**Background**
We are a specialist maker of small service vehicles and sell through regional dealers to hotels, campuses and housing estates. They ask for a sidewalk delivery robot that takes parcels from a local depot to the door, along pavements and through lobbies and lifts. Navigation comes from a software partner, whose package needs a view ahead with depth, a scan for obstacles near the ground and a view all round.

**Goals**
- Carry 15 kg, including a carton of 280 x 280 x 280 mm, in a locked compartment that opens on command.
- Drive at 6 km/h for six hours on a charge, on a 36 V supply and an average of 85 W.
- Climb and hold on a 15% gradient, fully laden, and cross 15 mm lips.
- Stop within 1 m from 6 km/h on level ground.
- Turn round inside a 900 mm circle, for lifts.
- If power fails, let the operator open the compartment and push the robot away.

**Constraints**
- 100 robots a year, at no more than €8,000 each for parts and assembly.
- At most 550 mm wide, 700 mm long and 700 mm high when closed; at most 45 kg empty, so that two people can lift it.
- Rain, splashed slush and road salt; the electronics must stay dry.
- Strangers' hands will be near it: powered movements must not crush fingers, and fixed gaps follow ISO 13854.
- It charges from our dealers' 42 V, 5 A chargers.
- Dealers must be able to change the battery, any wheel and the electronics with hand tools.
- We have an assembly shop with welding and small machine tools. Local suppliers offer casting, machining, sheet metal, plastics and rubber moulding, composites, printing, coating and circuit boards.

# The design

**What sixty kilograms ask of the wheels**

I size for the limits: 45 kg empty plus 15 kg of parcels. On a 15% gradient 60 kg pull back with 60 x 9.81 x 0.148 = 87 N, and rolling adds perhaps 9 N. A hard knock I take as three times the static wheel load.

The 900 mm circle settles the steering. Car-type steering can't turn on the spot. Two driven wheels with castors can, but a 180 mm castor with 40 mm of trail sweeps a circle of 260 mm. Two side by side take 520 of the 550 mm and leave no room for a chassis between them. Four fixed wheels fit, but scrub sideways in every turn.

So I put two driven wheels in the middle and a passive omni wheel at each corner, 225 mm ahead of and behind the drive axle. The robot turns about the middle of that axle and sweeps a circle of about 780 mm. The price is 96 small rollers, with pins that grit can reach.

**Keeping the driven pair on the ground**

Six wheels on a rigid frame would leave the driven pair hanging over a hollow. Each drive wheel therefore shares a rocker with the front omni wheel. The pivot lies 100 mm from the drive axle and 125 mm from the front one, so the drive wheel takes 125/225 = 56% of the rocker's load. With the parcels at the front of the tub, I estimate the centre of mass 35 mm ahead of the drive axle. That puts (225 + 35)/325, or four-fifths, of the weight on the rockers and about 44% on the driven wheels.

Each rear wheel has a trailing arm. Its spring of about 42 N/mm is fitted 3 mm short of its free length, so it presses with 126 N at 35 mm from the pivot. That is 49 N at the wheel, 90 mm out. Rockers and arms are milled from 6061-T6; at 200 of each a year a casting tool has little to earn back.

The arms run on 15 mm bars of C45 right across the chassis. A front pivot carries 0.8 x 589 / 2 = 235 N, but that load acts at the wheels, 108 mm outside the rail that holds the bar. This gives 25 N m and 77 MPa, or 230 MPa at three times the load. C45 yields at 340 MPa or more, so it stands a single knock; fatigue at the rail's edge is still to be worked out. A 12 mm bar would see twice as much.

**Two motors with no gears**

Going uphill, 96 N at a radius of 85 mm is 4.1 N m per wheel. At 6 km/h a 170 mm tyre turns at 187 rpm. Geared motors about 100 mm long, end to end across the chassis, would fill the 204 mm inside the tray where the battery must go. I choose gearless hub motors with 5 N m rated and 14 N m peak.

A 6903 bearing locates each wheel between a shoulder and a circlip. The 6002 at the other end slides on the axle against a wave washer, so heat can't load the pair. The leads leave through the hollow axle.

Behind each motor sits a spring-applied brake of 6 N m. Both hold 12 / 0.085 = 141 N without power, against 87 N on the gradient. A hand lever, reached from underneath, releases each brake. A pulled lever also cuts the drives, so nobody drives off with a brake released.

**A dry box under the parcel**

Bay and electronics can't lie one behind the other: a 380 mm tub and a tray of 410 mm are too long for 700 mm. The tub goes on top and the heavy battery low.

The tray is 3 mm 5052 aluminium, folded and closed by a welded plate at each end. Steel of that thickness would weigh nearly three times as much, which the 45 kg can ill spare. Deck, hatch and belly cover close the tray on 3 mm closed-cell foam, which 2 mm spacers squeeze by a third. O-rings seal the pivot bars. The motors plug into sealed sockets in the side walls; the other cables enter through split glands, so a lead goes in with its plug on. A membrane vent evens out the pressure, and a one-way drain sits in the belly cover.

The battery follows from 85 W x 6 h = 510 Wh. I take 36 V and 17.5 Ah, or 630 Wh.

The tub is rotomoulded HDPE in one piece, so a spill stays in it. Its mouth is 326 x 340 mm and its depth about 310 mm.

**Shells for a hundred a year**

The cost aim decides the skin. An injection mould for a shell of this size, at say €40,000, would add €400 to each of the first hundred robots. So lid, front, flanks and rear are thermoformed ASA, trimmed on a router, with printed PA12 feet and ribs bonded behind all but the rear one. Nose, tail and chassis sides carry screw bosses in one with their walls, which formed sheet can't give, and are printed too. Injection moulds earn their price on 9,600 rollers and 1,600 omni plates a year; hub caps and headlight lenses are small enough for cheap ones.

Cameras and depth sensor look out through a recess between the headlights. A planar lidar hangs in a slot in the nose, about 110 mm above the floor, and a fisheye camera sits in a dome on the roof.

**A lid that strangers stand beside**

A side door would need clear pavement beside the robot and let a carton slide out, so the whole roof lifts by 80 degrees. I estimate the lid's weight at 7 N m about its hinge. The actuator gives 300 N on a lever of 38 mm at the worst point, shut: 11.5 N m. It uses 70 of its 75 mm of stroke.

The hinge lies right under the rear skirt, so the skirt swings away from the body. The arms run 25 mm above the top frame, the finger gap of ISO 13854. Near the hinge the levers are short and force alone can't be made safe. Safety edges therefore lie along both flanks and under the panel's rear edge, and the control board limits the closing current.

A servo turns the latch claw, but a steel pin takes the pull. Without power, a key opens the claw by cable, and the lid then back-drives the actuator's ball screw.

**Putting it together, and taking it apart**

Tray, rails and pivot bars come first, then glands and battery, arms and omni wheels, nose and tail. The deck follows with its posts, and the electronics go down through its opening. The motors go in from below; shells, top frame, tub and lid come last.

For service the tub lifts out, and twelve screws free the hatch over the electronics. A motor drops out after four clamp screws and one plug. An omni wheel comes off behind its cap and one nut. The battery is the awkward one: its plugs are reached through the hatch, but it leaves downward with the belly cover on six more screws. I accept that, because six hours a charge makes swaps rare.

**Against the brief**

- Size: met, 488 x 634 x 631 mm closed, of 550 x 700 x 700.
- Turning circle: met, about 780 of 900 mm.
- Mass: I budget 35 kg. That is an estimate, and even 40 kg would pass; to be weighed.
- Carton and 15 kg: the carton fits, with 23 mm free on either side where the mouth is narrower; the load and the powered lock are to be tested.
- Speed: not shown. The motors' 187 rpm gives just 6 km/h and leaves nothing for a low battery or a squashed tyre, so the winding must be a faster one.
- Views ahead, near the ground and all round: the sensors are there, but the dome stands near the front, and the roof hides from it whatever is lower than about 0.6 m behind the robot. A rear camera must be added; other blind spots are to be tested.
- Six hours: met on paper by a new battery, 510 of 630 Wh. Aged to 80% it holds only 504, so it must be changed sooner; to be tested in the cold.
- Gradient: torque met, 4.1 of 5 N m, and the brakes hold. The driven tyres need a friction of about 0.38, or 0.5 with the parcels at the back of the tub, so wet leaves may beat them; to be tested. If they slip, the rockers' pivots must move nearer the drive axle, to load them more.
- 15 mm lips: to be tested. Pushing the front wheels up takes about 139 N, which needs a friction of 0.54. The driven wheels are worse: to climb the edge from a standstill they need 48/70 = 0.69. Wet paving often gives less, so the robot must back off and take the lip with a run-up, at a speed that the test has to find. Full kerbs are out of reach.
- Stopping: the motors brake with 5 N m each, or 118 N, which stops 60 kg in 0.71 m, or 0.88 m with 0.1 s of delay, of the 1 m allowed. Met on dry ground; wet paving is to be tested.
- Power failure: levers and key are there; the lifting effort is to be tested.
- Fingers: missed. Turning the lid back is the firmware's job, so this isn't safe until that is proven. Before release, the safety edges must also cut the closing current through a safety relay, without the firmware. Still to be worked out are a relay that reads both strings of edges by their 8k2 resistors, a place for it in the crowded tray, and a way past its open contact for the current that lifts the lid. How hard the lid still presses after the cut must then be measured. The gaps over the wheels, which a front one narrows by 22 mm at full swing, must be worked out against the 25 mm too.
- Rain and salt: to be tested, the rollers' pins above all. The lidar hangs in an open slot, so it must be a sealed type, which isn't specified yet.
- Charging: to be tested. The socket in the tail takes 42 V and 5 A. A 5 A fuse in its lead would have no margin at a steady 5 A. Loaded to three-quarters, a fuse must be rated for 5 / 0.75 = 6.7 A, so it is one of 7.5 A.
- Dealer service: met with hand tools, the battery being the slowest job. A driver that reads the other wheel's encoder can make the robot bolt, and labels aren't enough against that. So the phase and encoder sockets of the left driver have another key than those of the right one, at the price of two kinds of spare driver. The motors' plugs outside the tray are alike, but their leads of some 200 mm can't reach the far side's socket, over 260 mm away. Other left and right leads of one kind still fit each other's sockets, so they need labels.
- Cost: not costed; parts and assembly must be priced against the €8,000 before release. Thermoformed shells, printed covers, cut sheet and stock profile serve it.

The model doesn't have the safety relay, the rear camera, the faster winding or the sealed lidar yet.

design.py (build123d, millimetres) builds the pieces and their assembly, and ends with product, the parts list, where each made piece names the folder of its shop programs. Its other words: bodies: what moves as one, the first standing still; joins: how the copies of a body hold; joints: a tree, each at 0 in the pose drawn; stops: copies that meet at the end of a range; loops: pins that close a linkage; rolls: how it runs on the floor; springs: their two ends; cables: drawn only; order: each copy with the way it comes from, and how far; show: about six seconds of the product at work; along: threaded on before the wire is fixed; carries: the load of its use; yearly: how many are made in a year; spec: the ratings, loads, sizes and flows of such a product; drives: what moves each axis; tools: tool points with their payload. Part 1 of 5:

FILE: design.py
"""Six-wheeled sidewalk delivery robot. The front is -y; the origin lies on the floor under the drive axle."""

import functools
import math

from build123d import *


SIDES = (1, -1)
WALL = 3  # shells and covers
GAP = 1.5  # seams between shells
FINGER = 25  # the gap that crushes no finger, ISO 13854
CLEAR = {3: 3.4, 4: 4.5, 5: 5.5, 8: 9}  # clearance holes by thread
CLINCH = {4: (5.4, 7.9), 5: (6.4, 8.7)}  # self-clinching nuts: hole and body
PILOT = {2.2: 1.7, 2.9: 2.3, 3.5: 2.8, 4.2: 3.3}  # pilot holes for tapping screws

# White skin: plan sections as (z, half width, front y, rear y), under a roof that is crowned both ways
SKIN_ROWS = [(190, 209, -305, 316), (340, 232, -316, 316), (490, 240, -318, 313), (640, 234, -311, 302)]
FRONT_R, CORNER_R, REAR_CORNER_R, SIDE_BOW = 720, 45, 14, 3
CROWN_Y, CROWN_Z, ROOF_LONG_R, ROOF_CROSS_R, ROOF_EDGE_R = -20, 622, 2000, 1300, 7
SEAM_Y, SEAM_R, SEAM_FRONT_Z, SEAM_CREST, SEAM_REAR_Z = -243, 80, 563, (60, 572), 568  # the line round each flank
SEAM_MEETS = (-203, 552)  # where lid, front shell and flank meet
SHELL_HEM = [(149, 196, 8), (165, 206, 20), (235, 238)]  # lower corner of the front shell, (x, z, radius)
SHELL_FOOT = (105, -264)  # bonded feet on the deck
PEG, PEG_HOLE = (6, 5), 6.6  # the shells stand in the deck on pegs, so they come off once their top screws are out

# Black sensor recess and headlights, seen from the front
WINDOW_Z, WINDOW_HALF, WINDOW_Y = (455, 551), (156, 182), -314
LAMP_TOP, LAMP_OUTER, LAMP_TOP_R, LAMP_FOOT_R, LAMP_BACK, LENS_T = 560, (214, 221), 20, 16, -270, 2
LAMP_GROOVE, LAMP_GROOVE_DEEP = (2.2, 4.4), 2  # round the reflector cells; its sides, from the lamp's edge
LED_PITCH, LED_LEAN, LED_CENTRE = 20, 8, (194, 508)
LED_AT = [(k - 1.5) * LED_PITCH for k in range(4)]
LAMP_BOARD, LAMP_PLUG = (30, 80, 1.6), (-14, 0)
LAMP_SCREWS = [(LAMP_PLUG[0], s * LED_PITCH) for s in SIDES]
RECESS, RECESS_HALF = [(0, 548), (5, 547), (5, 535), (18, 517), (0, 457)], 148  # its section, (depth, z)
PANE, PANE_Y, PANE_T = (70, 483, 533), -289, 1.5  # half width, lower and upper edge
STEREO_X, STEREO_Z, STEREO_HOLE = 48, 503, (32, 17)
CAMERA_Z, CAMERA_HOLE = 497, (40, 24, 21)  # top width, bottom width, height
RANGER_Z, RANGER_HOLE = 523, (55, 50, 11)
BEZEL_LUG = (110, -270)
DOME_Y, DOME_D, DOME_BASE_D, DOME_SCREW_R, DOME_HOLE = -266, 42, 57, 14.5, 14

# Grey flanks: a recessed panel inside a band that runs up the front and along the top
PANEL_X, PANEL_LEAN, PANEL_REAR, PANEL_EDGE_R, PANEL_HEEL_R, FLANK_SPLIT, FORM_DRAFT = 208, 1.2, 287, 8, 40, 200, 3
BAND_INSET, BAND_Y, BAND_R, BAND_Z, BAND_FLARE, BAND_EDGE_R, BAND_BEVEL = 2, -190, 62, (494, 510), 9, 5, (229, 16)
SPOILER_Y, SPOILER_Z = 294, 520
GRILLE_AT, GRILLE_D, GRILLE_HOLE, GRILLE_PITCH, GRILLE_PAD, PAD_X, PAD_LEAN = (-216, 296), 42, 2.6, 3.8, (262, 333), 221, 7.5
DISH_X, DISH_CORNER, DISH_BEVEL, DISH_SCREW = 208, (-80, 429, 43), 60, (-122, 463)  # the dish in the panel's upper front corner; corner: (y, z, radius)
RIB_Y, RIB_W, RIB_FOOT_X, RIB_HEAD_X = (DISH_SCREW[0], 190), 20, 186, 203
REAR_SCREW_Z, LOCK_AT, PANEL_HOLE = (295, 510), (-70, 410), 22.5
STOP_AT, STOP_HEAD, STOP_WAY, BUTTON_BRACKET_H = (128, 470), 40, 42, 60  # the emergency stop

# Chassis covers
SIDE_X, SIDE_FOOT, SIDE_END, GROOVE, LEDGE = 180, 78, 245, (169, 200), (208, 221)
LEDGE_REAR, GUSSET_Y, COVER_SCREW_X = 222, (-200, -72, 25, 154), 188
ARCH_R, ARCH_TOP, ARCH_DEEP, ARCH_BEVEL = 62, 171, 8, 30
CHEEK_SLOT, LEDGE_POCKET, LEDGE_POCKET_D = ((154, 167), (81, 86)), (184, -263, 214), 10
BRAKE_WAY, STUB_WAY = (46, 154), (15, 135)  # radius and top of the openings behind the wheels
NOSE_HALF, NOSE_FOOT, NOSE_ROWS = 150, 60, [(55, -283), (142, -297), (229, -298)]
SCOOP, SCOOP_DEEP, NOSE_EDGE_R = [(94, 150, 12), (110, 188, 6), (160, 194), (160, 215)], 2, 6
SLOT_HALF, SLOT_Z, SLOT_BACK, SLOT_FAN, CHIN_DEEP = 114, (100, 127), -226, (90, -260), 7
CHIN_Y, CHIN_LEAN, CHIN_FLARE = -256, 10, 50  # where the chin's face would meet the floor; its lean, and the bevel of its sides
LIDAR_Y, LIDAR_HEAD_D, LIDAR_BODY, LIDAR_TOP = -254, 31, 38, 147
NOSE_WALL, NOSE_HEAD, TAIL_HEAD, BELLY_LUG_X = 2.5, (70, -264), (110, 208), 45
TAIL_Y, UNIT_Z = 256, 135  # switch, socket and sonars stand in one row, above the swing of the rear arms
TAIL_UNITS, SONAR_AT = [(-35, UNIT_Z), (35, UNIT_Z)], (110, UNIT_Z)

# Omni wheels: two rows of twelve rollers, half a pitch apart
WHEEL_D, AXLE_PITCH, OMNI_X, ROW_PITCH = 180, 225, 211, 26
ROLLERS, ROLLER_D, ROLLER_L, ROLLER_GROOVES = 12, 24, 29, (2.5, 7.5, 12)
ROLLER_R = (WHEEL_D - ROLLER_D) / 2
CORE_D, ROLLER_PIN, SEAT_WALL, TIE_R, TIES = 11, (4, 35), 4, 51, 6
PLATE_T, PLATE_WEB, SPOKE_R, RIB_T = 10, 3, 8.5, 2.2
HUB_D, HUB_FLANGE_D, HUB_Z, HUB_BOLT_R = 36, 74, (-18, 15), 31
CAP_D, CAP_FACE_D, CAP_H, CAP_WALL, CAP_SCREW_R = 112, 88, 10, 2.5, 39.5
CAP_Z = ROW_PITCH / 2 + PLATE_T
BEARINGS = {6001: (12, 28, 8, 17.1), 6002: (15, 32, 9, 20.4), 6903: (17, 30, 7, 21.2)}  # bore, outside, width, inner ring
SEATS = {number: (outside - 0.02, width) for number, (_, outside, width, _) in BEARINGS.items()}  # N7, a press fit for the outer ring

# Drive wheels; z runs outward along the axle from the middle of the tyre
TYRE_D, TYRE_W, DRIVE_X, RIM_D, FACE_D, FACE_Z = 170, 45, 210, 132, (112, 98), 30
ROTOR_D, ROTOR_L, STATOR_D, STATOR_L, POLES, SLOTS = 116, 24, 103, 22, 20, 18
AIR_GAP, MAGNET_T, MAGNET_GAP = 0.6, 2, 2  # the rest of the rotor's wall is the steel ring
COVER_Z, COVER_SCREW_R, MOTOR_TAP, COVER_HUB = -17.5, 62, 10, (36, 32, -42)  # hub: diameter, across flats, end
RIM_FLANGE_D, TYRE_STRETCH, TYRE_SQUEEZE, WAVE_WASHER = 138, 4, 1, (15.4, 20, 0.3, 1.5)  # washer: bore, outside, sheet, room
AXLE_D, AXLE_FLAT, AXLE_BORE, AXLE_END, STATOR_SEAT = 17, 7, 9, -82, (18, -6, 17.5)
COVER_BEARING_Z, AXLE_SHOULDER_D = -28.5, 19.4  # the locating bearing's inboard face, and what its inner ring lies against
CIRCLIP, CIRCLIP_GROOVE = (1.2, 3, 4.8, 2, 25), (31.4, 1.3)  # DIN 472 for a bore of 30: thickness, back, lug, eye, angle to a lug; diameter, width
CIRCLIP_Z = COVER_BEARING_Z + BEARINGS[6903][2]
LEAD_SLOT, KEY = (8, 13, -10.5), (5, 14, 5)  # width, length, middle
BRAKE_D, BRAKE_L, BRAKE_SCREW_Y, BRAKE_DISC_D, BRAKE_DISC_Z = 84, 26, 34, 68, (-36, -33)
LEVER_L, LEVER_W, LEVER_Z, LEVER_DIP, LEVER_THROW = 75, 10, (-48, -45), -22, 16  # the brake's hand release
CODE_RING, CODE_SEAT, STATOR_HUB, PILOT_PLAY = (38, 52, 2), 1.2, (30, 14), 0.03  # ring: bore, outside, thickness; its seat's depth; hub: diameter, flat
LIP_SEAL, BRAKE_SEAL = (AXLE_D, 26, 6), (45, 55, 6)  # shaft, outside, width
AXLE_PLAY = 0.04  # off each seat of the axle, for its zinc and a sliding fit
LEAD_D, LEADS = 3, [(s * 1.75, t * 1.75) for s in SIDES for t in SIDES]  # in the axle's bore: three phases of 2.5 mm2, then the encoder

# Suspension
PIVOT_Z, FRONT_PIVOT, REAR_PIVOT, PIVOT_D, BUSH = 85, -100, 135, 15, (17, 23, 12)
ARM_X, ARM_W, ARM_HALF, ROCKER_CREST, STUB_SEAT, SWING, DROOP = 142, 36, 18, 24, 14, 10, 4
BUFFER_REACH, BUFFER, BUFFER_Z = 35, (15, 20, 4), 110.5  # over the rear arms; a buffer's diameter, height and thread
ROCKER_REACH, ROCKER_BUFFER, ROCKER_BUFFER_Z = 58, (25, 15, 6), 117  # 250 N/mm: three times the wheel's load adds 3 degrees, and the covers leave room for 4
SPRING, SPRING_POCKET = (4, 28, 4.5, 45), (30, 18, 88.5)  # wire, outside, coils, free length; pocket, spigot, floor. 42 N/mm keep the body level, empty or laden
SPRING_DRAINS = (8, 5.5)  # across the pocket's floor, and down through it
CLAMP, CLAMP_SCREWS = (84, 22), [(x, y) for x in (-9, 9) for y in (-16, 16)]  # length, and depth under the axle
BRACKET_T, BRACKET_END, BRACKET_PITCH, BRACKET_SCREW_Z = 4, 15, (45, 30), 157
DISC_SPRING, DISC_PACK, THRUST_WASHER = (16.3, 31.5, 0.8), (4, 5.3), (15.1, 21, 1.5)  # DIN 2093 C 31.5; how many, and their fitted height
BRACKET_Z, ROCKER_BRACKET_Z = BUFFER_Z + BUFFER[1], ROCKER_BUFFER_Z + ROCKER_BUFFER[1]

# Frame
SHEET, TRAY_HALF, TRAY_Y, TRAY_Z, TRAY_FLANGE = 3, 105, (-215, 195), (67, 227), 24
BRACKET_SHEET, SEAL_T, SEAL_GAP = 2, 3, 2  # spacers keep the gap in which the foam under deck and tray is squeezed
TRAY_IN, FLOOR_Z, DECK_Z = TRAY_HALF - SHEET, TRAY_Z[0] + SHEET, TRAY_Z[1] + SHEET
TRAY_TOP, BELLY_Z = TRAY_Z[1] - SEAL_GAP, TRAY_Z[0] - SEAL_GAP
RAIL, RAIL_WALL, RAIL_Y, RAIL_SCREW_Y, BELLY_SCREW_Y = 30, 5, (-186, 166), (-150, -116, 156), (-72, 20, 112)
RAIL_X, RAIL_TOP = TRAY_IN - RAIL / 2, FLOOR_Z + RAIL
BULKHEAD_EAR, VENT_AT, PORT_D, DRAIN_AT, DRAIN_D = 10, (87, 195), 26, (59, 110), 6
ENTRY, ENTRY_HOLE, ENTRY_Z, ENTRY_SCREW_X, INSERT, INSERTS = (147, 39, 20), (112, 24), 195, 65, 21, 5  # the split cable glands: frame, cut-out, and square inserts
DECK_HALF, DECK_Y, FLANGE_X = 200, (-276, 241), 120
DECK_SCREWS = [(s * FLANGE_X, y) for s in SIDES for y in (-200, 180)]
DECK_PORTS = [*((k * INSERT, -245) for k in (-2, 0, 2)), (-146, 202)]
POST, POST_PORT, POST_THREAD, POSTS = 20, 4.2, 18, [(s * 150, y) for s in SIDES for y in (-218, 229)]
BEAM_L, BEAM_Z, BEAM_SCREW_X = 2 * POSTS[0][0] - POST, (437, DECK_Z + POST / 2), 125  # the front beam carries the latch, the rear one the actuator
TOP_Z, TOP_T, TOP_HALF, TOP_REAR = 553, 2, 224, 288
TUB, TUB_Y, TUB_R, TUB_LIP_R, TUB_STEP, MOUTH = (366, 380), -5, 25, 8, 4, (326, 340, 20)
TUB_FOOT, TUB_FOOT_H, TUB_PLAY = (208, 270, 15), 4, 2  # it stands between the hatch's screws, and lifts out through the top frame
HATCH, HATCH_HOLE, HATCH_T, SPACER_D = (258, 378, 35), (206, 342, 8), 2.5, 8  # on the deck, over the electronics
HATCH_SCREWS = [(s * FLANGE_X, TUB_Y + (k - 1.5) * 104) for s in SIDES for k in range(4)]  # through the deck into the tray
HATCH_END_SCREWS = [(s * 44, TUB_Y + t * (HATCH[1] / 2 - 8)) for s in SIDES for t in SIDES]  # into blind nuts in the deck
HATCH_Z = DECK_Z + SEAL_GAP
TUB_Z = (HATCH_Z + HATCH_T + TUB_FOOT_H, TOP_Z + 2.5)

# Lid mechanism
HINGE_Y, HINGE_Z, SHAFT_D, KNUCKLE_R, LID_OPENS = 302, 557, 14, 10, 80  # right under the lid's rear skirt, which therefore swings away from the body
HINGE_X, BLOCK_W, BLOCK_SCREW_Y, HINGE_ARM_W, HINGE_ARM_H, HINGE_ARM_END = POSTS[0][0], 20, 268, 12, 11, 144
BLOCK_H = 2 * (HINGE_Z - TOP_Z)
HINGE_ARM_X = HINGE_X - BLOCK_W / 2 - 1.2 - HINGE_ARM_W / 2
LID_PANEL, LID_PANEL_Z, LID_PANEL_T = (195, -218, 204), 559, 1.5
LID_DECK = LID_PANEL_Z + LID_PANEL_T
LID_RIB_W, LID_RIB_Y, LID_RIB_SCREWS = 20, (-220, 260), (-160, -5, 150)
HINGE_ARM_SCREWS = [(y, TOP_Z + FINGER + HINGE_ARM_H / 2) for y in (152, 190)]
LID_RIB_X = HINGE_ARM_X - (HINGE_ARM_W + LID_RIB_W) / 2
CRANK_R, CRANK_W, CRANK_ELBOW = 55, 10, (-28, 6)
CRANK_PIN = (HINGE_Y - CRANK_R * math.cos(math.radians(LID_OPENS / 2)), HINGE_Z - CRANK_R * math.sin(math.radians(LID_OPENS / 2)))
FOOT_PIN, FOOT_T, FOOT_SCREWS = (234, 272), 5, [(x, POSTS[1][1]) for x in (16, 30)]
ACTUATOR_L = math.dist(FOOT_PIN, CRANK_PIN)
GASKET_W, GASKET_T, GASKET_HUG = 10, 9, 2
EDGE_X, EDGE_Y, EDGE_H, REAR_EDGE = (225, 231.5), (-160, 287), 5.5, (380, 8)  # the safety edges; the rear one's length and width
REAR_EDGE_Y = LID_PANEL[2] - 2
LATCH_Y, LATCH_Z, CLAW_R, CLAW_T, CLAW_OPENS = -221, 500, 28, 3, 40
LATCH_SCREWS, CLAW_SCREWS, CLAW_PIN = [(x, POSTS[0][1]) for x in (34, 46)], [(x, POSTS[0][1]) for x in (-22, -34)], (6, 10, -9)  # pin: diameter, length, x
CLAW_EYE, CORD_AT, CORD_SCREW, LOCK_L, LOCK_PULL = (-17, 5), (4, -236), (9, POSTS[0][1]), 36, 14  # the key release
STRIKER_H, STRIKER_T = 22, 2.5
STRIKER_SCREWS = [(s * LID_RIB_X, LID_DECK + STRIKER_H / 2) for s in SIDES]
SERVO_SCREWS, HORN_SCREWS = [(LATCH_Y + s * 5, LATCH_Z + h) for s in SIDES for h in (14, -34)], (-7, 7)
CAMERA_Y, CAMERA_SCREWS = -267, [(s * 50, -250) for s in SIDES]
CAMERAS = [(-STEREO_X, STEREO_Z), (0, CAMERA_Z), (STEREO_X, STEREO_Z)]
ANTENNA_AT, HALL_AT, TOP_PORT = (85, -249), (-45, -211), (-45, 240)

# Electrical units
BATTERY, BATTERY_Y, BATTERY_SCREWS = (94, 204, 108), 20, [(s * 35, t * 85) for s in SIDES for t in SIDES]  # fifty 18650 cells lie across it, ten long and five high
BATTERY_SOCKETS = (80, 16, 8)  # on its rear end
DRIVER, DRIVER_Y, CONVERTER, CONVERTER_Y = (86, 70, 32), -18, (56, 70, 30), 125  # long, high, thick; they stand on the rails
DRIVER_SOCKETS = {"CAN": (-34, 10), "encoder": (-19, 16), "phases": (3, 24), "supply": (28, 22)}  # middle and length
UNIT_BACK, UNIT_EAR, SOCKET_H = 11, 6, 5  # from a standing unit's screws to its back and to its ends
COMPUTER, COMPUTER_Y, COMPUTER_SCREWS = (130, 86, 60), -131, [(s * 50, t * 30) for s in SIDES for t in SIDES]
COMPUTER_PLATE_SCREW_Y, CONTACTOR_AT, FUSE_Y, FUSE_PITCH = (-164, -112), (0, 125), 50, 20
CONTACTOR, FUSE_HOLDER, SWITCHGEAR_SCREWS = (40, 56, 48), (44, 60, 26), [(0, -22), (0, 22)]
MOTOR_SOCKET, SOCKET_L, PLUG_OUTLET = (64, 118), 28, (29, 26)  # in each side wall; the plug's outlet, from the wall and above its axis
BOOT, BOOT_BEND = (19.6, 23), (2, 12)  # behind the socket: bore and outside; straight run and radius
SHELF_Z, SHELF_SCREW_Y, SHELF_ARM = 180, (-80, 45), 14
BOARD, BOARD_Y, BOARD_HOLES, STANDOFF_L = (130, 90, 1.6), -38, [(s * 60, t * 40) for s in SIDES for t in SIDES], 8
PLUGS = {  # on the control board
    "supply": (42, -38), "left lamp": (24, -38), "servo": (10, -38), "lid sensor": (-4, -38), "right lamp": (-18, -38), "computer": (-36, -38),
    "charger": (47, 38), "contactor": (35, 38), "left sonar": (21, 38), "actuator": (6, 38), "stop": (-8, 38), "right sonar": (-26, 38), "battery": (-41, 38),
    "left CAN": (58, 2), "left brake": (58, 20), "right CAN": (-58, 2), "right brake": (-58, 20), "inertial": (-58, -18),
    "left edge": (58, -18), "right edge": (-48, -38),
}
LANE = 4.5
FRONT_WAYS = {  # the cables in each bulkhead's gland: insert, column and row in it, and diameter
    "left edge": (2, 1, 1, 3.5), "left lamp": (2, -1, 1, 3.5), "left speaker": (2, 1, -1, 3.5), "left camera": (2, -1, -1, 3.5), "lid sensor": (1, 0, 0, 3),
    "servo": (0, 1, 1, 3.5), "depth sensor": (0, -1, 1, 3.5), "antenna": (0, 1, -1, 3.5), "camera": (0, -1, -1, 3.5), "lidar": (-1, 0, 0, 3),
    "right edge": (-2, -1, 1, 3.5), "right lamp": (-2, 1, 1, 3.5), "right speaker": (-2, -1, -1, 3.5), "right camera": (-2, 1, -1, 3.5),
}
REAR_WAYS = {
    "left sonar": (2, 1, 1, 3), "right sonar": (2, -1, 1, 3), "charger": (2, 0, -1, 3), "charge": (1, 0, 0, 4.5), "fuse": (0, 1, -1, 4), "contactor": (0, -1, 1, 4),
    "dome": (-1, 0, 0, 3.5), "actuator": (-2, 1, -1, 4.5), "stop": (-2, -1, 1, 4.5),
}
IMU_AT = (-50, 30)

ADD, CUT, KEEP = Mode.ADD, Mode.SUBTRACT, Mode.INTERSECT
X, Y, Z = Vector(1, 0, 0), Vector(0, 1, 0), Vector(0, 0, 1)
FAR = 700


# ---------------------------------------------------------------- features


def block(x, y, z, mode=ADD):
    """A box between the limits x, y and z."""
    add(Solid.make_box(*(abs(b - a) for a, b in (x, y, z)), Plane((min(x), min(y), min(z)))), mode=mode)


def pegs(spots, way, d, length, mode=ADD):
    """A cylinder from each spot along way."""
    add([Solid.make_cylinder(d / 2, length, Plane(spot, z_dir=way)) for spot in spots], mode=mode)


def holes(spots, way, d, depth):
    pegs(spots, way, d, depth, CUT)


def at_z(spots, z):
    return [(x, y, z) for x, y in spots]


def circle_of(count, r, start=0):
    return [(r * math.cos(a), r * math.sin(a)) for a in (math.radians(start + 360 * k / count) for k in range(count))]


def rectangle(x, y, r=0):
    return [(x[0], y[0], r), (x[1], y[0], r), (x[1], y[1], r), (x[0], y[1], r)]


def centred(wide, long, r=0, middle=(0, 0)):
    u, v = middle
    return rectangle((u - wide / 2, u + wide / 2), (v - long / 2, v + long / 2), r)


def in_bay(wide, long, r):
    """A rounded rectangle about the middle of the cargo bay."""
    return centred(wide, long, r, (0, TUB_Y))


def both_sides(corners):
    """An outline from its right half."""
    return corners + [(-c[0], *c[1:]) for c in reversed(corners) if c[0]]


def grown(corners, by):
    """The outline (u, v, radius) moved outward."""
    points, out = [Vector(*c[:2]) for c in corners], []
    turn = math.copysign(1, sum(a.cross(b).Z for a, b in zip(points, points[1:] + points[:1])))
    for k, corner in enumerate(corners):
        come, go = (points[k] - points[k - 1]).normalized(), (points[(k + 1) % len(points)] - points[k]).normalized()
        point = points[k] + (come + go).cross(Z) * (turn * by / (1 + come.dot(go)))
        radius = max(corner[2] + by * turn * math.copysign(1, come.cross(go).Z), 0.5) if corner[2:] and corner[2] else 0
        out.append((point.X, point.Y, radius))
    return out


def outline(corners, plane=Plane.XY):
    """A sketch through the corners (u, v) or (u, v, radius)."""
    with BuildSketch(plane) as sketch:
        with BuildLine():
            Polyline([c[:2] for c in corners], close=True)
        make_face()
        for u, v, radius in (c for c in corners if c[2:] and c[2]):
            fillet(sketch.vertices().sort_by_distance((u, v, 0))[0], radius)
    return sketch.sketch


def across(axis, at):
    """The sketch plane square to an axis: (y, z) across x, (x, z) across y, (x, y) across z."""
    return {"x": Plane.YZ.offset(at), "y": Plane.XZ.offset(-at), "z": Plane.XY.offset(at)}[axis]


def prism(corners, axis, span=(-FAR, FAR), mode=ADD, taper=0):
    """The outline extruded along an axis, from one end of span to the other."""
    way = {"x": X, "y": Y, "z": Z}[axis] * math.copysign(1, span[1] - span[0])
    face = outline(corners, across(axis, span[0])).face()
    if taper:
        end = outline(grown(corners, -abs(span[1] - span[0]) * math.tan(math.radians(taper))), across(axis, span[1])).face()
        return loft([face, end], ruled=True, mode=mode)
    return extrude(face, abs(span[1] - span[0]), way, mode=mode)


def spun(corners, mode=ADD):
    """The outline (r, z) revolved about z."""
    revolve(outline(corners, Plane.XZ).face(), Axis.Z, mode=mode)


def tube(bore, d, z, lead=0.0, mode=ADD):
    """A ring between two heights; lead chamfers its outer edges."""
    r, (a, b) = d / 2, z
    rim = [(r - lead, a), (r, a + lead), (r, b - lead), (r - lead, b)] if lead else [(r, a), (r, b)]
    spun([(bore / 2, a), *rim, (bore / 2, b)], mode)


def folded(line, t, axis, span):
    """Sheet of thickness t along its middle line, bent with an inside radius of t, and extruded along an axis."""
    with BuildLine(across(axis, span[0])) as middle:
        FilletPolyline(line, radius=1.5 * t)
    path = middle.wire()
    way = {"x": X, "y": Y, "z": Z}[axis]
    section = Plane(path @ 0 + way * (span[1] - span[0]) / 2, x_dir=way, z_dir=path % 0)
    sweep(Face.make_rect(span[1] - span[0], t, section), path)


def mirrored(piece):
    with BuildPart() as other:
        add(mirror(piece, Plane.YZ, mode=Mode.PRIVATE))
    return other.part


# ---------------------------------------------------------------- the skin that the shells are cut from


def plan(z, half, front, rear, inset):
    half, front, rear, bow = half - inset, front + inset, rear - inset, FRONT_R - inset
    edge = half - SIDE_BOW
    corner = front + bow - math.sqrt(bow**2 - edge**2)
    with BuildSketch(Plane.XY.offset(z)) as sketch:
        with BuildLine():
            ThreePointArc((-edge, corner), (0, front), (edge, corner))
            ThreePointArc((edge, corner), (half, 0), (edge, rear))
            Line((edge, rear), (-edge, rear))
            ThreePointArc((-edge, rear), (-half, 0), (-edge, corner))
        make_face()
        fillet(sketch.vertices().sort_by(Axis.Y)[:2], CORNER_R - inset)
        fillet(sketch.vertices().sort_by(Axis.Y)[-2:], REAR_CORNER_R - inset)
    return sketch.sketch


@functools.cache
def skin(inset=0):
    """The white body, or what lies inset below its surface."""
    with BuildPart() as body:
        loft([plan(*row, inset) for row in SKIN_ROWS])
    return body.part


@functools.cache
def sky(inset=0):
    """The room above the roof."""
    cross, top, reach = ROOF_CROSS_R - inset, CROWN_Z - inset, 260
    low = top - cross + math.sqrt(cross**2 - reach**2)
    hub = Axis((0, CROWN_Y, CROWN_Z - ROOF_LONG_R), X)
    with BuildPart() as above:
        with BuildSketch(across("y", CROWN_Y)) as section:
            with BuildLine():
                ThreePointArc((-reach, low), (0, top), (reach, low))
                Polyline((reach, low), (reach, top + 80), (-reach, top + 80), (-reach, low))
            make_face()
        revolve(section.sketch.rotate(hub, -12), hub, 24)
    return above.part


@functools.cache
def roofed(inset=0):
    with BuildPart() as body:
        add(skin(inset))
        add(sky(inset), mode=CUT)
        fillet(body.faces().sort_by(Axis.Z)[-1].edges(), ROOF_EDGE_R - inset)
    return body.part


SEAM = [(SEAM_Y, 150), (SEAM_Y, SEAM_FRONT_Z, SEAM_R), (*SEAM_CREST, 5000), (340, SEAM_REAR_Z), (340, 150)]
LAMP_LEAN = (WINDOW_HALF[1] - WINDOW_HALF[0]) / (WINDOW_Z[1] - WINDOW_Z[0])
LAMP = [
    (WINDOW_HALF[0], WINDOW_Z[0]),
    (LAMP_OUTER[0], WINDOW_Z[0], LAMP_FOOT_R),
    (LAMP_OUTER[1], LAMP_TOP),
    (WINDOW_HALF[0] + LAMP_LEAN * (LAMP_TOP - WINDOW_Z[0]), LAMP_TOP, LAMP_TOP_R),
]
WINDOW = both_sides(list(zip(WINDOW_HALF, WINDOW_Z)))
SHELL_WAIST, SHELL_NOTCH = both_sides([(SHELL_HEM[-1][0], 100), *reversed(SHELL_HEM)]), both_sides([LAMP[1], (LAMP_OUTER[1] + 1, LAMP_TOP + 15)])
BROW = [(-FAR, 150), (-FAR, LAMP_TOP), (SEAM_MEETS[0] - 18, LAMP_TOP, 30), (SEAM_MEETS[0] + 18, 2 * SEAM_MEETS[1] - LAMP_TOP), (SEAM_MEETS[0] + 18, 150)]
ROOF_TILT = math.degrees(math.asin((CROWN_Y - DOME_Y) / ROOF_LONG_R))
DOME_PLACE = Location((0, DOME_Y, CROWN_Z - ROOF_LONG_R * (1 - math.cos(math.radians(ROOF_TILT)))), (ROOF_TILT, 0, 0))
LAMP_PLACE = Location(Plane((LED_CENTRE[0], LAMP_BACK, LED_CENTRE[1]), x_dir=X, z_dir=-Y)) * Rot(0, 0, -LED_LEAN)


# ---------------------------------------------------------------- white shells


def make_lid():
    """The whole roof, thermoformed and trimmed along the seam."""
    with BuildPart() as lid:
        add(roofed())
        add(roofed(WALL), mode=CUT)
        block((-FAR, FAR), (-FAR, FAR), (0, WINDOW_Z[1] + 1), CUT)
        prism(SEAM, "x", mode=CUT)
        for s in SIDES:
            prism([(s * c[0], *c[1:]) for c in grown(LAMP, 1)], "y", (-FAR, -250), CUT)
            prism(grown(BROW, 1), "x", (s * (LAMP_OUTER[1] - 5), s * FAR), CUT)
        holes([(DOME_PLACE * Pos(0, 0, 2)).position], DOME_PLACE.z_axis.direction * -1, DOME_HOLE, 8)
        holes([(DOME_PLACE * Pos(*p, 2)).position for p in circle_of(3, DOME_SCREW_R, 90)], DOME_PLACE.z_axis.direction * -1, CLEAR[3], 8)
    return lid.part


def make_front_shell():
    """Thermoformed, and notched for the bezel and the headlights."""
    with BuildPart() as shell:
        add(skin())
        add(skin(WALL), mode=CUT)
        prism(BROW, "x", mode=KEEP)
        prism(SEAM, "x", mode=CUT)
        prism(SHELL_WAIST, "y", mode=CUT)
        prism(SHELL_NOTCH, "y", mode=CUT)
    return shell.part


def peg(x, y):
    d, long = PEG
    with Locations((x, y, DECK_Z - long)):
        Cone(d / 2 - 1, d / 2, 1.5, align=(Align.CENTER, Align.CENTER, Align.MIN))
    pegs([(x, y, DECK_Z + 1)], -Z, d, long - 0.5)


def make_shell_foot():
    """Bonded inside the front shell; its peg stands in the deck."""
    x, y = SHELL_FOOT
    with BuildPart() as foot:
        block((x - 22, x + 22), (-330, y + 9), (DECK_Z, DECK_Z + 40))
        add(skin(WALL + 0.1), mode=KEEP)
        with BuildPart(mode=CUT):
            block((x - 19, x + 19), (-330, y + 20), (DECK_Z + 4, DECK_Z + 50))
            add(skin(2 * WALL), mode=KEEP)
        prism([(y + 10, DECK_Z + 4), (y + 10, DECK_Z + 45), (y - 35, DECK_Z + 45)], "x", mode=CUT)
        peg(x, y)
    return foot.part


# ---------------------------------------------------------------- sensor bezel, headlights and dome


def bowed(section, mode=ADD):
    """The outline (depth behind the bezel's rim, z) swept along the bow of the front."""
    hub = Axis((0, WINDOW_Y + FRONT_R, 0), Z)
    face = outline([(WINDOW_Y + depth, z) for depth, z in section], Plane.YZ).face()
    revolve(face.rotate(hub, -18), hub, 36, mode=mode)


def trapezoid(z, size, r):
    top, bottom, high = size
    return both_sides([(bottom / 2, z - high / 2, r), (top / 2, z + high / 2, r)])


def make_bezel():
    """The black recess between the headlights, with the apertures of cameras and depth sensor."""
    (low, high), (pane_half, *pane_z) = WINDOW_Z, PANE
    back = [(depth + WALL, z) for depth, z in RECESS[2:]]
    front, rear = WINDOW_Y + 6, WINDOW_Y + 20
    wide, tall = STEREO_HOLE
    eyes = [rectangle((s * STEREO_X - wide / 2, s * STEREO_X + wide / 2), (STEREO_Z - tall / 2, STEREO_Z + tall / 2), tall / 2 - 1) for s in SIDES]
    with BuildPart() as bezel:
        bowed([(0, low - 14), (0, high), (back[0][0], high), *back, (WALL, low - 14)])
        prism(both_sides([(WINDOW_HALF[0] - 12, low - 14), (WINDOW_HALF[0] - 12, low + 0.5), (WINDOW_HALF[0] - 0.5, low + 0.5), (WINDOW_HALF[1] - 0.5, high)]), "y", mode=KEEP)
        prism(rectangle((-pane_half - 2, pane_half + 2), (pane_z[0] - 2, pane_z[1] + 2), 4), "y", (WINDOW_Y + 10, PANE_Y))
        with BuildPart(mode=CUT):
            bowed([(-5, RECESS[0][1]), *RECESS, (-5, RECESS[-1][1])])
            prism(both_sides([(WINDOW_HALF[1], WINDOW_Y - 5), (WINDOW_HALF[1], WINDOW_Y + 23), (RECESS_HALF, WINDOW_Y + 35)]), "z", mode=KEEP)
            prism(grown(WINDOW, -4), "y", mode=KEEP)
        with BuildPart():  # bonding land behind the front shell
            block((-140, 140), (-330, -280), (low - 13, low - 1))
            add(skin(WALL + 0.1), mode=KEEP)
            bowed([(1, 400), (1, 500), (80, 500), (80, 400)], CUT)
        for eye in eyes:
            prism(grown(eye, 6), "y", (front - 4, rear + 2), CUT, taper=10)
        prism(grown(trapezoid(CAMERA_Z + 3, (CAMERA_HOLE[0] + 4, CAMERA_HOLE[1], CAMERA_HOLE[2] + 6), 3), 5), "y", (rear + 3, front), taper=5)
        prism(grown(trapezoid(RANGER_Z, RANGER_HOLE, 1.5), 5), "y", (rear + 1, front - 2), taper=5)
        for aperture in (*eyes, trapezoid(CAMERA_Z, CAMERA_HOLE, 2), trapezoid(RANGER_Z, RANGER_HOLE, 1.5)):
            prism(aperture, "y", mode=CUT)
        for s in SIDES:  # lugs under the top frame
            x, y = s * BEZEL_LUG[0], BEZEL_LUG[1]
            block((x - 6, x + 6), (WINDOW_Y + 15, y + 6), (high - 13, high))
            holes([(x, y, high)], -Z, PILOT[3.5], 13)
    return bezel.part


def make_pane():
    """Tinted window bonded behind the apertures."""
    with BuildPart() as pane:
        prism(rectangle((-PANE[0], PANE[0]), PANE[1:], 3), "y", (PANE_Y, PANE_Y + PANE_T))
    return pane.part


def make_lamp_lens():
    with BuildPart() as lens:
        prism(grown(LAMP, -0.5), "y", (-330, -250))
        add(skin(), mode=KEEP)
        add(skin(LENS_T), mode=CUT)
    return lens.part


def lamp_cell(k):
    """The mouth of one of the four reflector cells, from the lowest up."""
    (x0, z0, _), (x1, _, _), (x2, z1, _), (x3, _, _) = grown(LAMP, -6)
    ribs = [z0 - 1, *(LED_CENTRE[1] + (j - 1) * LED_PITCH for j in range(3)), z1 + 1]
    low, high = ribs[k] + 1, ribs[k + 1] - 1
    inner, outer = (lambda z: x0 + (x3 - x0) * (z - z0) / (z1 - z0)), (lambda z: x1 + (x2 - x1) * (z - z0) / (z1 - z0))
    return [(inner(low), low, 2), (outer(low), low, 10 if k == 0 else 2), (outer(high), high, 2), (inner(high), high, 14 if k == 3 else 2)]


def make_lamp_housing():
    with BuildPart() as housing:
        prism(grown(LAMP, -0.5), "y", (-330, LAMP_BACK))
        add(skin(LENS_T + 0.1), mode=KEEP)
        with BuildPart():  # bonding flange behind the front shell
            prism([(WINDOW_HALF[0] + 2, WINDOW_Z[0] - 12), (LAMP_OUTER[0] + 8, WINDOW_Z[0] - 12, 20), (LAMP_OUTER[1] + 5, LAMP_TOP - 14), (LAMP_OUTER[0], LAMP_TOP - 14), (WINDOW_HALF[0] + 6, WINDOW_Z[0] + 6)], "y", (-330, LAMP_BACK))
            add(skin(WALL + 0.1), mode=KEEP)
        with BuildPart(mode=CUT):
            for inset, mode in zip(LAMP_GROOVE, (ADD, CUT)):
                prism(grown(LAMP, -inset), "y", (-330, LAMP_BACK - 1.5), mode)
            add(skin(LENS_T + LAMP_GROOVE_DEEP), mode=CUT)
        for k, v in enumerate(LED_AT):
            led = (LAMP_PLACE * Pos(0, v, 0)).position
            floor = outline(rectangle((led.X - 7, led.X + 7), (led.Z - 6, led.Z + 6), 3), across("y", LAMP_BACK - 3))
            loft([floor.face(), outline(lamp_cell(k), across("y", LAMP_BACK - 12)).face()], mode=CUT)
            prism(lamp_cell(k), "y", (LAMP_BACK - 12, -330), CUT)
            holes([led], -Y, 7, 4)
        with Locations(LAMP_PLACE * Pos(*LAMP_PLUG, 0)):  # room for the board's resistors
            Box(10, 26, 4, mode=CUT)
        holes([(LAMP_PLACE * Pos(*p, 0)).position for p in LAMP_SCREWS], -Y, PILOT[2.2], 6)
    return housing.part


def make_lamp_board():
    """Four LEDs in series; its origin lies among them, on the back of the board. One board serves both sides, end for end."""
    wide, tall, thick = LAMP_BOARD
    with BuildPart() as board:
        prism(rectangle((-wide + 9, 9), (-tall / 2, tall / 2), 3), "z", (0, thick))
        holes(at_z(LAMP_SCREWS, 0), Z, 2.4, thick)
    return board.part


def make_dome_base():
    """Its origin lies on the roof. Camera seat, seal groove and screw holes."""
    r = DOME_BASE_D / 2
    with BuildPart() as base:
        spun([(DOME_HOLE / 2, 0), (r, 0), (r, 1.2), (DOME_D / 2 + 1, 3), (DOME_D / 2 - 2.1, 3), (DOME_D / 2 - 2.5, 7), (DOME_HOLE / 2, 7)])
        tube(39.5, 45, (0, 1.4), mode=CUT)
        holes(at_z(circle_of(3, DOME_SCREW_R, 90), 0), Z, PILOT[2.9], 7)
    return base.part


def make_dome():
    with BuildPart() as dome:
        Sphere(DOME_D / 2)
        Sphere(DOME_D / 2 - 2, mode=CUT)
        block((-30, 30), (-30, 30), (-30, 0), CUT)
    return dome.part


# ---------------------------------------------------------------- grey body


def panel_x(z):
    return PANEL_X + (z - DECK_Z) * math.tan(math.radians(PANEL_LEAN))


def panel_body(inset):
    """The recessed panel of the +x flank, with its rounded heel and its dish."""
    side = [(BAND_Y - 25, DECK_Z), (PANEL_REAR, DECK_Z, PANEL_HEEL_R), (PANEL_REAR, SPOILER_Z + 20), (BAND_Y - 25, SPOILER_Z + 20)]
    dish = [(SEAM_Y, DISH_CORNER[1]), DISH_CORNER, (DISH_CORNER[0], TOP_Z), (SEAM_Y, TOP_Z)]
    with BuildPart() as panel:
        prism(grown(side, 10 * math.tan(math.radians(FORM_DRAFT)) - inset), "x", (FLANK_SPLIT - 10, 230), taper=FORM_DRAFT)
        prism([(0, 0), (panel_x(0) - inset, 0), (panel_x(FAR) - inset, FAR), (0, FAR)], "y", mode=KEEP)
        rim = panel.faces().sort_by(Axis.X)[-1].edges()
        fillet([edge for edge in rim if edge.center().Y > BAND_Y and edge.center().Z < SPOILER_Z], PANEL_EDGE_R - inset)
        prism(grown(dish, inset / 4), "x", (DISH_X - inset, DISH_X + 8 - inset), CUT, taper=-DISH_BEVEL)
    return panel.part


def band_outline(flare, draft):
    """Seen from the side; it runs on past the seam and below the deck, where it is trimmed."""
    front, low, high, rear = SEAM_Y - 8 - draft, DECK_Z - 10 - draft, SEAM_CREST[1] + 6 + draft, SPOILER_Y - 2 + draft
    inner = [(BAND_Y + flare, low), (BAND_Y + flare, BAND_Z[0] - flare, BAND_R - flare), (SPOILER_Y - 30, BAND_Z[1] - flare, 20), (rear, SPOILER_Z + 6 - flare, 10)]
    return [(front, low), *inner, (rear, high), (front, high)]


GRILLE_PLACE = Location(Plane((PAD_X, *GRILLE_AT), x_dir=Y, z_dir=X)) * Rot(PAD_LEAN, 0, 0)
GRILLE_MESH = [spot for i in range(-6, 7) for j in range(-6, 7) if math.hypot(*(spot := ((i + j % 2 / 2) * GRILLE_PITCH, j * GRILLE_PITCH * math.sqrt(3) / 2))) < GRILLE_D / 2 - 3.5]


def band_body(inset):
    """The band, which ends in the spoiler; it is bevelled toward the seam, and has a flat pad for the grille."""
    bevel_x, bevel_w = BAND_BEVEL
    crest = [(SEAM_Y, 100), *SEAM[1:3], (400, SEAM_REAR_Z), (400, 100)]
    (x0, z0), (x1, z1) = [(PAD_X + (z - GRILLE_AT[1]) * math.tan(math.radians(PAD_LEAN)), z) for z in GRILLE_PAD]
    with BuildPart() as band:
        loft([outline(grown(band_outline(flare - inset / 10, draft), -inset), across("x", x)) for x, flare, draft in ((FLANK_SPLIT - 10, BAND_FLARE + 2, 2.5), (242, 0, 0))], ruled=True)
        add(skin(BAND_INSET + inset), mode=KEEP)
        prism(grown([(x0 + 9, z0 - 12), (x0, z0), (x1, z1), (x1 + 9, z1 + 12), (260, z1 + 12), (260, z0 - 12)], inset), "y", mode=CUT)
        rim = band.faces().filter_by(lambda face: face.normal_at().X > 0.6).edges()
        fillet([edge for edge in rim if (edge @ 0.5).Y > BAND_Y - 10 and DECK_Z < (edge @ 0.5).Z < SEAM_CREST[1]], BAND_EDGE_R - inset)
        with BuildPart(mode=CUT):
            block((bevel_x - 1.1 * inset, 250), (-300, 330), (200, 620))
            loft([outline(crest, across("x", bevel_x - 1.1 * inset)), outline(grown(crest, -1.5 * bevel_w), across("x", bevel_x + 12 - 1.1 * inset))], mode=CUT)
    return band.part


@functools.cache
def grey_body(inset=0):
    with BuildPart() as body:
        add(panel_body(inset))
        add(band_body(inset))
    return body.part


FLANK_EDGE = grown([*SEAM[:3], (340, SEAM_REAR_Z), (340, 150)], -GAP)
CREASES, CREASE_R = [(BAND_BEVEL[0] + 3, SPOILER_Y - 3, SEAM_REAR_Z - 6), (PAD_X - 3, GRILLE_AT[0], GRILLE_PAD[0] - 2)], 2.5  # the sheet rounds the bevel's end and the pad's foot


@functools.cache
def make_flank():
    """The thermoformed flank on the +x side."""
    with BuildPart() as flank:
        add(grey_body())
        add(grey_body(WALL), mode=CUT)
        prism(FLANK_EDGE, "x", (FLANK_SPLIT, FAR), KEEP)
        block((0, FAR), (-FAR, FAR), (0, DECK_Z), CUT)
        for crease in CREASES:
            fillet(flank.edges().sort_by_distance(crease)[0], CREASE_R)
        holes([(PANEL_X, GRILLE_AT[0] + u, GRILLE_AT[1] + v) for u, v in GRILLE_MESH], X, GRILLE_HOLE, 20)
        holes([(DISH_X, *DISH_SCREW)], -X, CLEAR[3], WALL)
    return flank.part


def make_flank_rib(front=False):
    """Bonded behind the panel; its peg stands in the deck, and its head is screwed to the top frame. The front one steps round the dish and takes its screw."""
    top, foot, floor, inside = TOP_Z - TOP_T, RIB_FOOT_X - 6, DISH_X - WALL - 0.1, lambda z: (panel_x(z) - WALL - 0.1, z)
    step = [inside(DISH_CORNER[1] - 8), (floor, DISH_CORNER[1] - 1), (floor, top - 40)] if front else []
    land = [inside(DECK_Z + 10), *step, inside(top - 20)]
    back = [(FLANK_SPLIT - 3, DECK_Z), *land, (land[-1][0], top), (RIB_HEAD_X - 6, top)]
    with BuildPart() as rib:
        prism([(foot, DECK_Z), *back, (RIB_HEAD_X - 6, top - 14), *((x - 2, z + 1) for x, z in reversed(land)), (FLANK_SPLIT - 5, DECK_Z + 4), (foot, DECK_Z + 4)], "y", (-RIB_W / 2, RIB_W / 2))
        prism([(RIB_FOOT_X + 6, DECK_Z), *back], "y", (-1.25, 1.25))
        peg(RIB_FOOT_X, 0)
        holes([(RIB_HEAD_X, 0, top)], -Z, PILOT[3.5], 12.5)
        if front:
            pegs([(floor, 0, DISH_SCREW[1])], -X, 8, 10)
            holes([(floor, 0, DISH_SCREW[1])], -X, PILOT[2.9], 10)
    return rib.part


def rear_body(inset):
    """The rear wall with its heel."""
    start, slope = DECK_Y[1] - 10, math.tan(math.radians(FORM_DRAFT))
    side = [(start, DECK_Z - 11 * slope), (PANEL_REAR, DECK_Z + (PANEL_REAR - start - 11) * slope, PANEL_HEEL_R), (PANEL_REAR, TOP_Z + 10, 8), (start, TOP_Z + 14)]
    with BuildPart() as body:
        prism(grown(side, -inset), "x", (-FLANK_SPLIT - 10, FLANK_SPLIT + 10))
    return body.part


KNUCKLES = [(0, CRANK_W), *((s * (HINGE_X - HINGE_ARM_W / 2), BLOCK_W + HINGE_ARM_W) for s in SIDES)]  # middle and width
KNUCKLE_WAYS = [centred(wide + 8, 2 * (KNUCKLE_R + GAP), 3, (x, HINGE_Z)) for x, wide in KNUCKLES]


def make_rear_shell():
    """Thermoformed service cover over the lid's actuator, on four standoffs. It comes off under the hinge's knuckles and over the stop button's head."""
    with BuildPart() as shell:
        add(rear_body(0))
        add(rear_body(WALL), mode=CUT)
        block((-FLANK_SPLIT + 1, FLANK_SPLIT - 1), (DECK_Y[1] + 0.5, FAR), (0, TOP_Z - TOP_T - GAP), KEEP)
        for notch in KNUCKLE_WAYS:
            prism(notch, "y", mode=CUT)
        holes([(s * HINGE_X, PANEL_REAR, z) for s in SIDES for z in REAR_SCREW_Z], -Y, CLEAR[4], WALL + 1)
        for (x, z), d in ((STOP_AT, STOP_WAY), (LOCK_AT, PANEL_HOLE)):
            holes([(x, PANEL_REAR, z)], -Y, d, WALL + 1)
    return shell.part


BUTTON_Y = PANEL_REAR - WALL - 0.5
BUTTON_SCREWS = [(HINGE_X + POST / 2, POSTS[1][1], STOP_AT[1] + s * (BUTTON_BRACKET_H / 2 - 10)) for s in SIDES]


def make_button_bracket():
    """Takes a blow on the stop button straight into the rear post."""
    x, y, half = HINGE_X + (POST + SHEET) / 2, BUTTON_Y - SHEET / 2, BUTTON_BRACKET_H / 2
    with BuildPart() as bracket:
        folded([(x, POSTS[1][1] - POST / 2), (x, y), (STOP_AT[0] - STOP_WAY / 2 - 4, y)], SHEET, "z", (STOP_AT[1] - half, STOP_AT[1] + half))
        holes(BUTTON_SCREWS, X, CLEAR[4], SHEET)
        holes([(STOP_AT[0], BUTTON_Y, STOP_AT[1])], -Y, PANEL_HOLE, SHEET)
    return bracket.part


# ---------------------------------------------------------------- chassis covers


def side_body(inset):
    """The chassis side on +x: wall, groove, ledge and the cheeks that turn in to nose and tail."""
    flare = (LEDGE[1] - GROOVE[1]) / (LEDGE[0] - GROOVE[0])
    with BuildPart() as body:
        prism(grown([(100, 30), (SIDE_X, 30), (SIDE_X, GROOVE[1] - 14, 16), GROOVE, (GROOVE[0], 260), (100, 260)], -inset), "y")
        prism(grown([(100, -SIDE_END - 82), (SIDE_X + 1, -SIDE_END, 20), (SIDE_X + 1, SIDE_END + 2, 20), (100, SIDE_END + 30)], -inset), "z", mode=KEEP)
        prism(grown([(-FAR, 0), (TAIL_Y, 0), (TAIL_Y, GROOVE[1], 45), (LEDGE_REAR - 20, GROOVE[1]), (LEDGE_REAR - 20, 270), (-FAR, 270)], -inset), "x", mode=KEEP)
        with BuildPart():
            prism(grown([(100, GROOVE[1] - flare * (GROOVE[0] - 100)), (*LEDGE, 2), (LEDGE[0], 260), (100, 260)], -inset), "y", (-FAR, LEDGE_REAR - inset))
            add(skin(WALL + 1 + inset), mode=KEEP)
        prism(grown(arch(ARCH_R - 2, ARCH_TOP - 2), 0.6 * inset), "x", (SIDE_X - ARCH_DEEP - inset, SIDE_X + 5), CUT, taper=-ARCH_BEVEL)
    return body.part


def arch(r, top, y=0):
    return [(y - r, 0), (y + r, 0), (y + r, top, r - 0.5), (y - r, top, r - 0.5)]


@functools.cache
def make_chassis_side():
    under = TRAY_Z[1]
    screws = [(COVER_SCREW_X, y) for y in GUSSET_Y]
    with BuildPart() as cover:
        add(side_body(0))
        with BuildPart(mode=CUT):
            add(side_body(WALL))
            block((0, GROOVE[0] - WALL), (0, LEDGE_REAR - WALL), (GROOVE[1] - 2 * WALL, under))  # the groove's back runs on to the end wall
            for x, y in screws:  # screw bosses under the deck
                block((x - 5, FAR), (y - 5, y + 5), (GROOVE[1], under), CUT)
            holes([Vector(LEDGE_POCKET) + 2 * Z], -Z, LEDGE_POCKET_D + 4, 14)
        block((NOSE_HALF + 1, FAR), (-FAR, FAR), (SIDE_FOOT, DECK_Z - 0.5), KEEP)
        block((0, DECK_HALF + 0.5), (-FAR, FAR), (under, FAR), CUT)
        for y in GUSSET_Y:
            prism([(GROOVE[0] - 1, GROOVE[1]), (SIDE_X - 4.5, GROOVE[1] - 10), (SIDE_X + 8, GROOVE[1] + 11)], "y", (y - 1.5, y + 1.5))
        holes(at_z(screws, under), -Z, PILOT[3.5], 12)
        holes([LEDGE_POCKET], -Z, LEDGE_POCKET_D, 12)
        prism(rectangle(*CHEEK_SLOT, 1), "y", (-FAR, -SIDE_END), CUT)
        prism(arch(*BRAKE_WAY), "x", mode=CUT)
        for s in SIDES:
            prism(arch(*STUB_WAY, s * (AXLE_PITCH - 2)), "x", (SIDE_X - 15, FAR), CUT)
    return cover.part

def nose_body(inset):
    half = NOSE_HALF + 1 - inset
    with BuildPart() as body:
        sections = []
        for z, front in NOSE_ROWS:
            corner = front + inset + FRONT_R - math.sqrt(FRONT_R**2 - half**2)
            with BuildSketch(across("z", z)) as section:
                with BuildLine():
                    ThreePointArc((-half, corner), (0, front + inset), (half, corner))
                    Polyline((half, corner), (half, -150 - inset), (-half, -150 - inset), (-half, corner))
                make_face()
                fillet(section.vertices().sort_by(Axis.Y)[:2], max(NOSE_EDGE_R - inset, 1))
            sections.append(section.sketch)
        loft(sections)
    return body.part


def chin_section(ahead, inset):
    """The outline of the chin's recess, that far before its face."""
    plane = Plane((0, CHIN_Y, 0), x_dir=X, z_dir=(-Y).rotate(Axis.X, CHIN_LEAN)).offset(ahead)
    half, top = SLOT_HALF + ahead * math.tan(math.radians(CHIN_FLARE)) + 0.6 * inset, SLOT_Z[1] + 4 + ahead * math.tan(math.radians(CHIN_LEAN))
    return outline(grown(both_sides([(half + 14, 0), (half, top, 14)]), inset), plane)


def sunk_nose(inset):
    """The nose with its scoop above and its chin below, or the room inside it."""
    face = both_sides([(NOSE_HALF - 40, NOSE_FOOT, 60), (NOSE_HALF, SIDE_FOOT - 4, 6), (NOSE_HALF, 260)])
    with BuildPart() as body:
        add(nose_body(inset))
        prism(grown(face, -inset), "y", mode=KEEP)
        with BuildPart(mode=CUT):
            prism(grown(both_sides(SCOOP), inset), "y", (-330, -240))
            add(nose_body(inset + SCOOP_DEEP), mode=CUT)
        with BuildPart(mode=CUT):
            loft([chin_section(ahead, inset) for ahead in (-8, 24)])
            add(nose_body(inset + CHIN_DEEP), mode=CUT)
        low, high = SLOT_Z
        slot = [(SLOT_BACK, low), (-280, low, 12), (-300, low - 9), (-330, low - 9), (-330, high), (SLOT_BACK, high)]
        with BuildPart(mode=CUT):
            prism(grown(slot, inset), "x")
            prism(grown(both_sides([(SLOT_HALF + 3, 0), (SLOT_HALF, high + 0.5, 10)]), inset), "y", mode=KEEP)
            prism(grown(both_sides([(SLOT_HALF + 4, -340), (SLOT_HALF + 4, SLOT_FAN[1]), (SLOT_FAN[0], SLOT_BACK + 1)]), inset), "z", mode=KEEP)
    return body.part


def make_nose():
    front = TRAY_Y[0]
    with BuildPart() as nose:
        add(sunk_nose(0))
        with BuildPart(mode=CUT):
            add(sunk_nose(NOSE_WALL))
            for s in SIDES:  # lugs under the deck
                x, y = s * NOSE_HEAD[0], NOSE_HEAD[1]
                prism([(-310, TRAY_Z[1]), (y + 6, TRAY_Z[1]), (y + 6, TRAY_Z[1] - 12), (-310, TRAY_Z[1] - 34)], "x", (x - 6, x + 6), CUT)
        block((-FAR, FAR), (-FAR, front + 26), (0, TRAY_Z[1]), KEEP)
        block((-FAR, FAR), (front - 1, 0), (TRAY_Z[0], FAR), CUT)
        for s in SIDES:  # room for the rockers, and pads under the tray
            block((s * (SLOT_HALF + 7), s * FAR), (-SIDE_END - 3, 0), (0, FAR), CUT)
            block((s * (TRAY_HALF + 1), s * FAR), (-SIDE_END + 6, 0), (0, SLOT_Z[0] - 10), CUT)
        pads = [(s * BELLY_LUG_X, front + 14, NOSE_FOOT) for s in SIDES]
        pegs(pads, Z, 16, TRAY_Z[0] - NOSE_FOOT)
        holes(pads, Z, CLEAR[4], 10)
        holes(pads, Z, 9, 3)
        holes([(s * NOSE_HEAD[0], NOSE_HEAD[1], TRAY_Z[1]) for s in SIDES], -Z, PILOT[3.5], 12)
        half = LIDAR_BODY / 2
        prism([(-half, LIDAR_Y - half, half - 1), (half, LIDAR_Y - half, half - 1), (half, front), (-half, front)], "z", (SLOT_Z[0] + 2, SLOT_Z[1] + 10), CUT)
    return nose.part


def make_tail():
    """Carries the main switch, the charge socket and two sonars."""
    rear, top = TRAY_Y[1], TRAY_Z[1]
    side = [(rear - 26, NOSE_FOOT), (TAIL_Y, NOSE_FOOT, 20), (TAIL_Y, GROOVE[1], 30), (LEDGE_REAR + 2, GROOVE[1]), (LEDGE_REAR + 2, top + 9), (rear - 26, top + 9)]
    with BuildPart() as tail:
        prism(side, "x", (-NOSE_HALF, NOSE_HALF))
        prism(grown(side, -WALL), "x", mode=CUT)
        block((-FAR, FAR), (0, rear + 1), (TRAY_Z[0], FAR), CUT)
        block((-FAR, FAR), (0, rear - 22), (0, FAR), CUT)
        block((-FAR, FAR), (0, FAR), (top, FAR), CUT)
        for s in SIDES:
            block((s * (SLOT_HALF + 7), s * FAR), (0, SIDE_END), (0, SIDE_FOOT + 8), CUT)
            x, y = s * TAIL_HEAD[0], TAIL_HEAD[1]
            block((x - 6, x + 6), (y - 6, LEDGE_REAR), (top - 14, top))
            holes([(x, y, top)], -Z, PILOT[3.5], 12)
        pads = [(s * BELLY_LUG_X, rear - 14, NOSE_FOOT) for s in SIDES]
        pegs(pads, Z, 15, TRAY_Z[0] - NOSE_FOOT)
        holes(pads, Z, CLEAR[4], 10)
        holes(pads, Z, 9, 3)
        holes([(x, TAIL_Y, z) for x, z in TAIL_UNITS], -Y, PANEL_HOLE, WALL)
        holes([(s * SONAR_AT[0], TAIL_Y, SONAR_AT[1]) for s in SIDES], -Y, 18.5, WALL)
    return tail.part


# ---------------------------------------------------------------- omni wheels; z runs outward along the axle


TIE_HOLES = circle_of(TIES, TIE_R, 180 / ROLLERS)  # each meets a boss of the twin plate
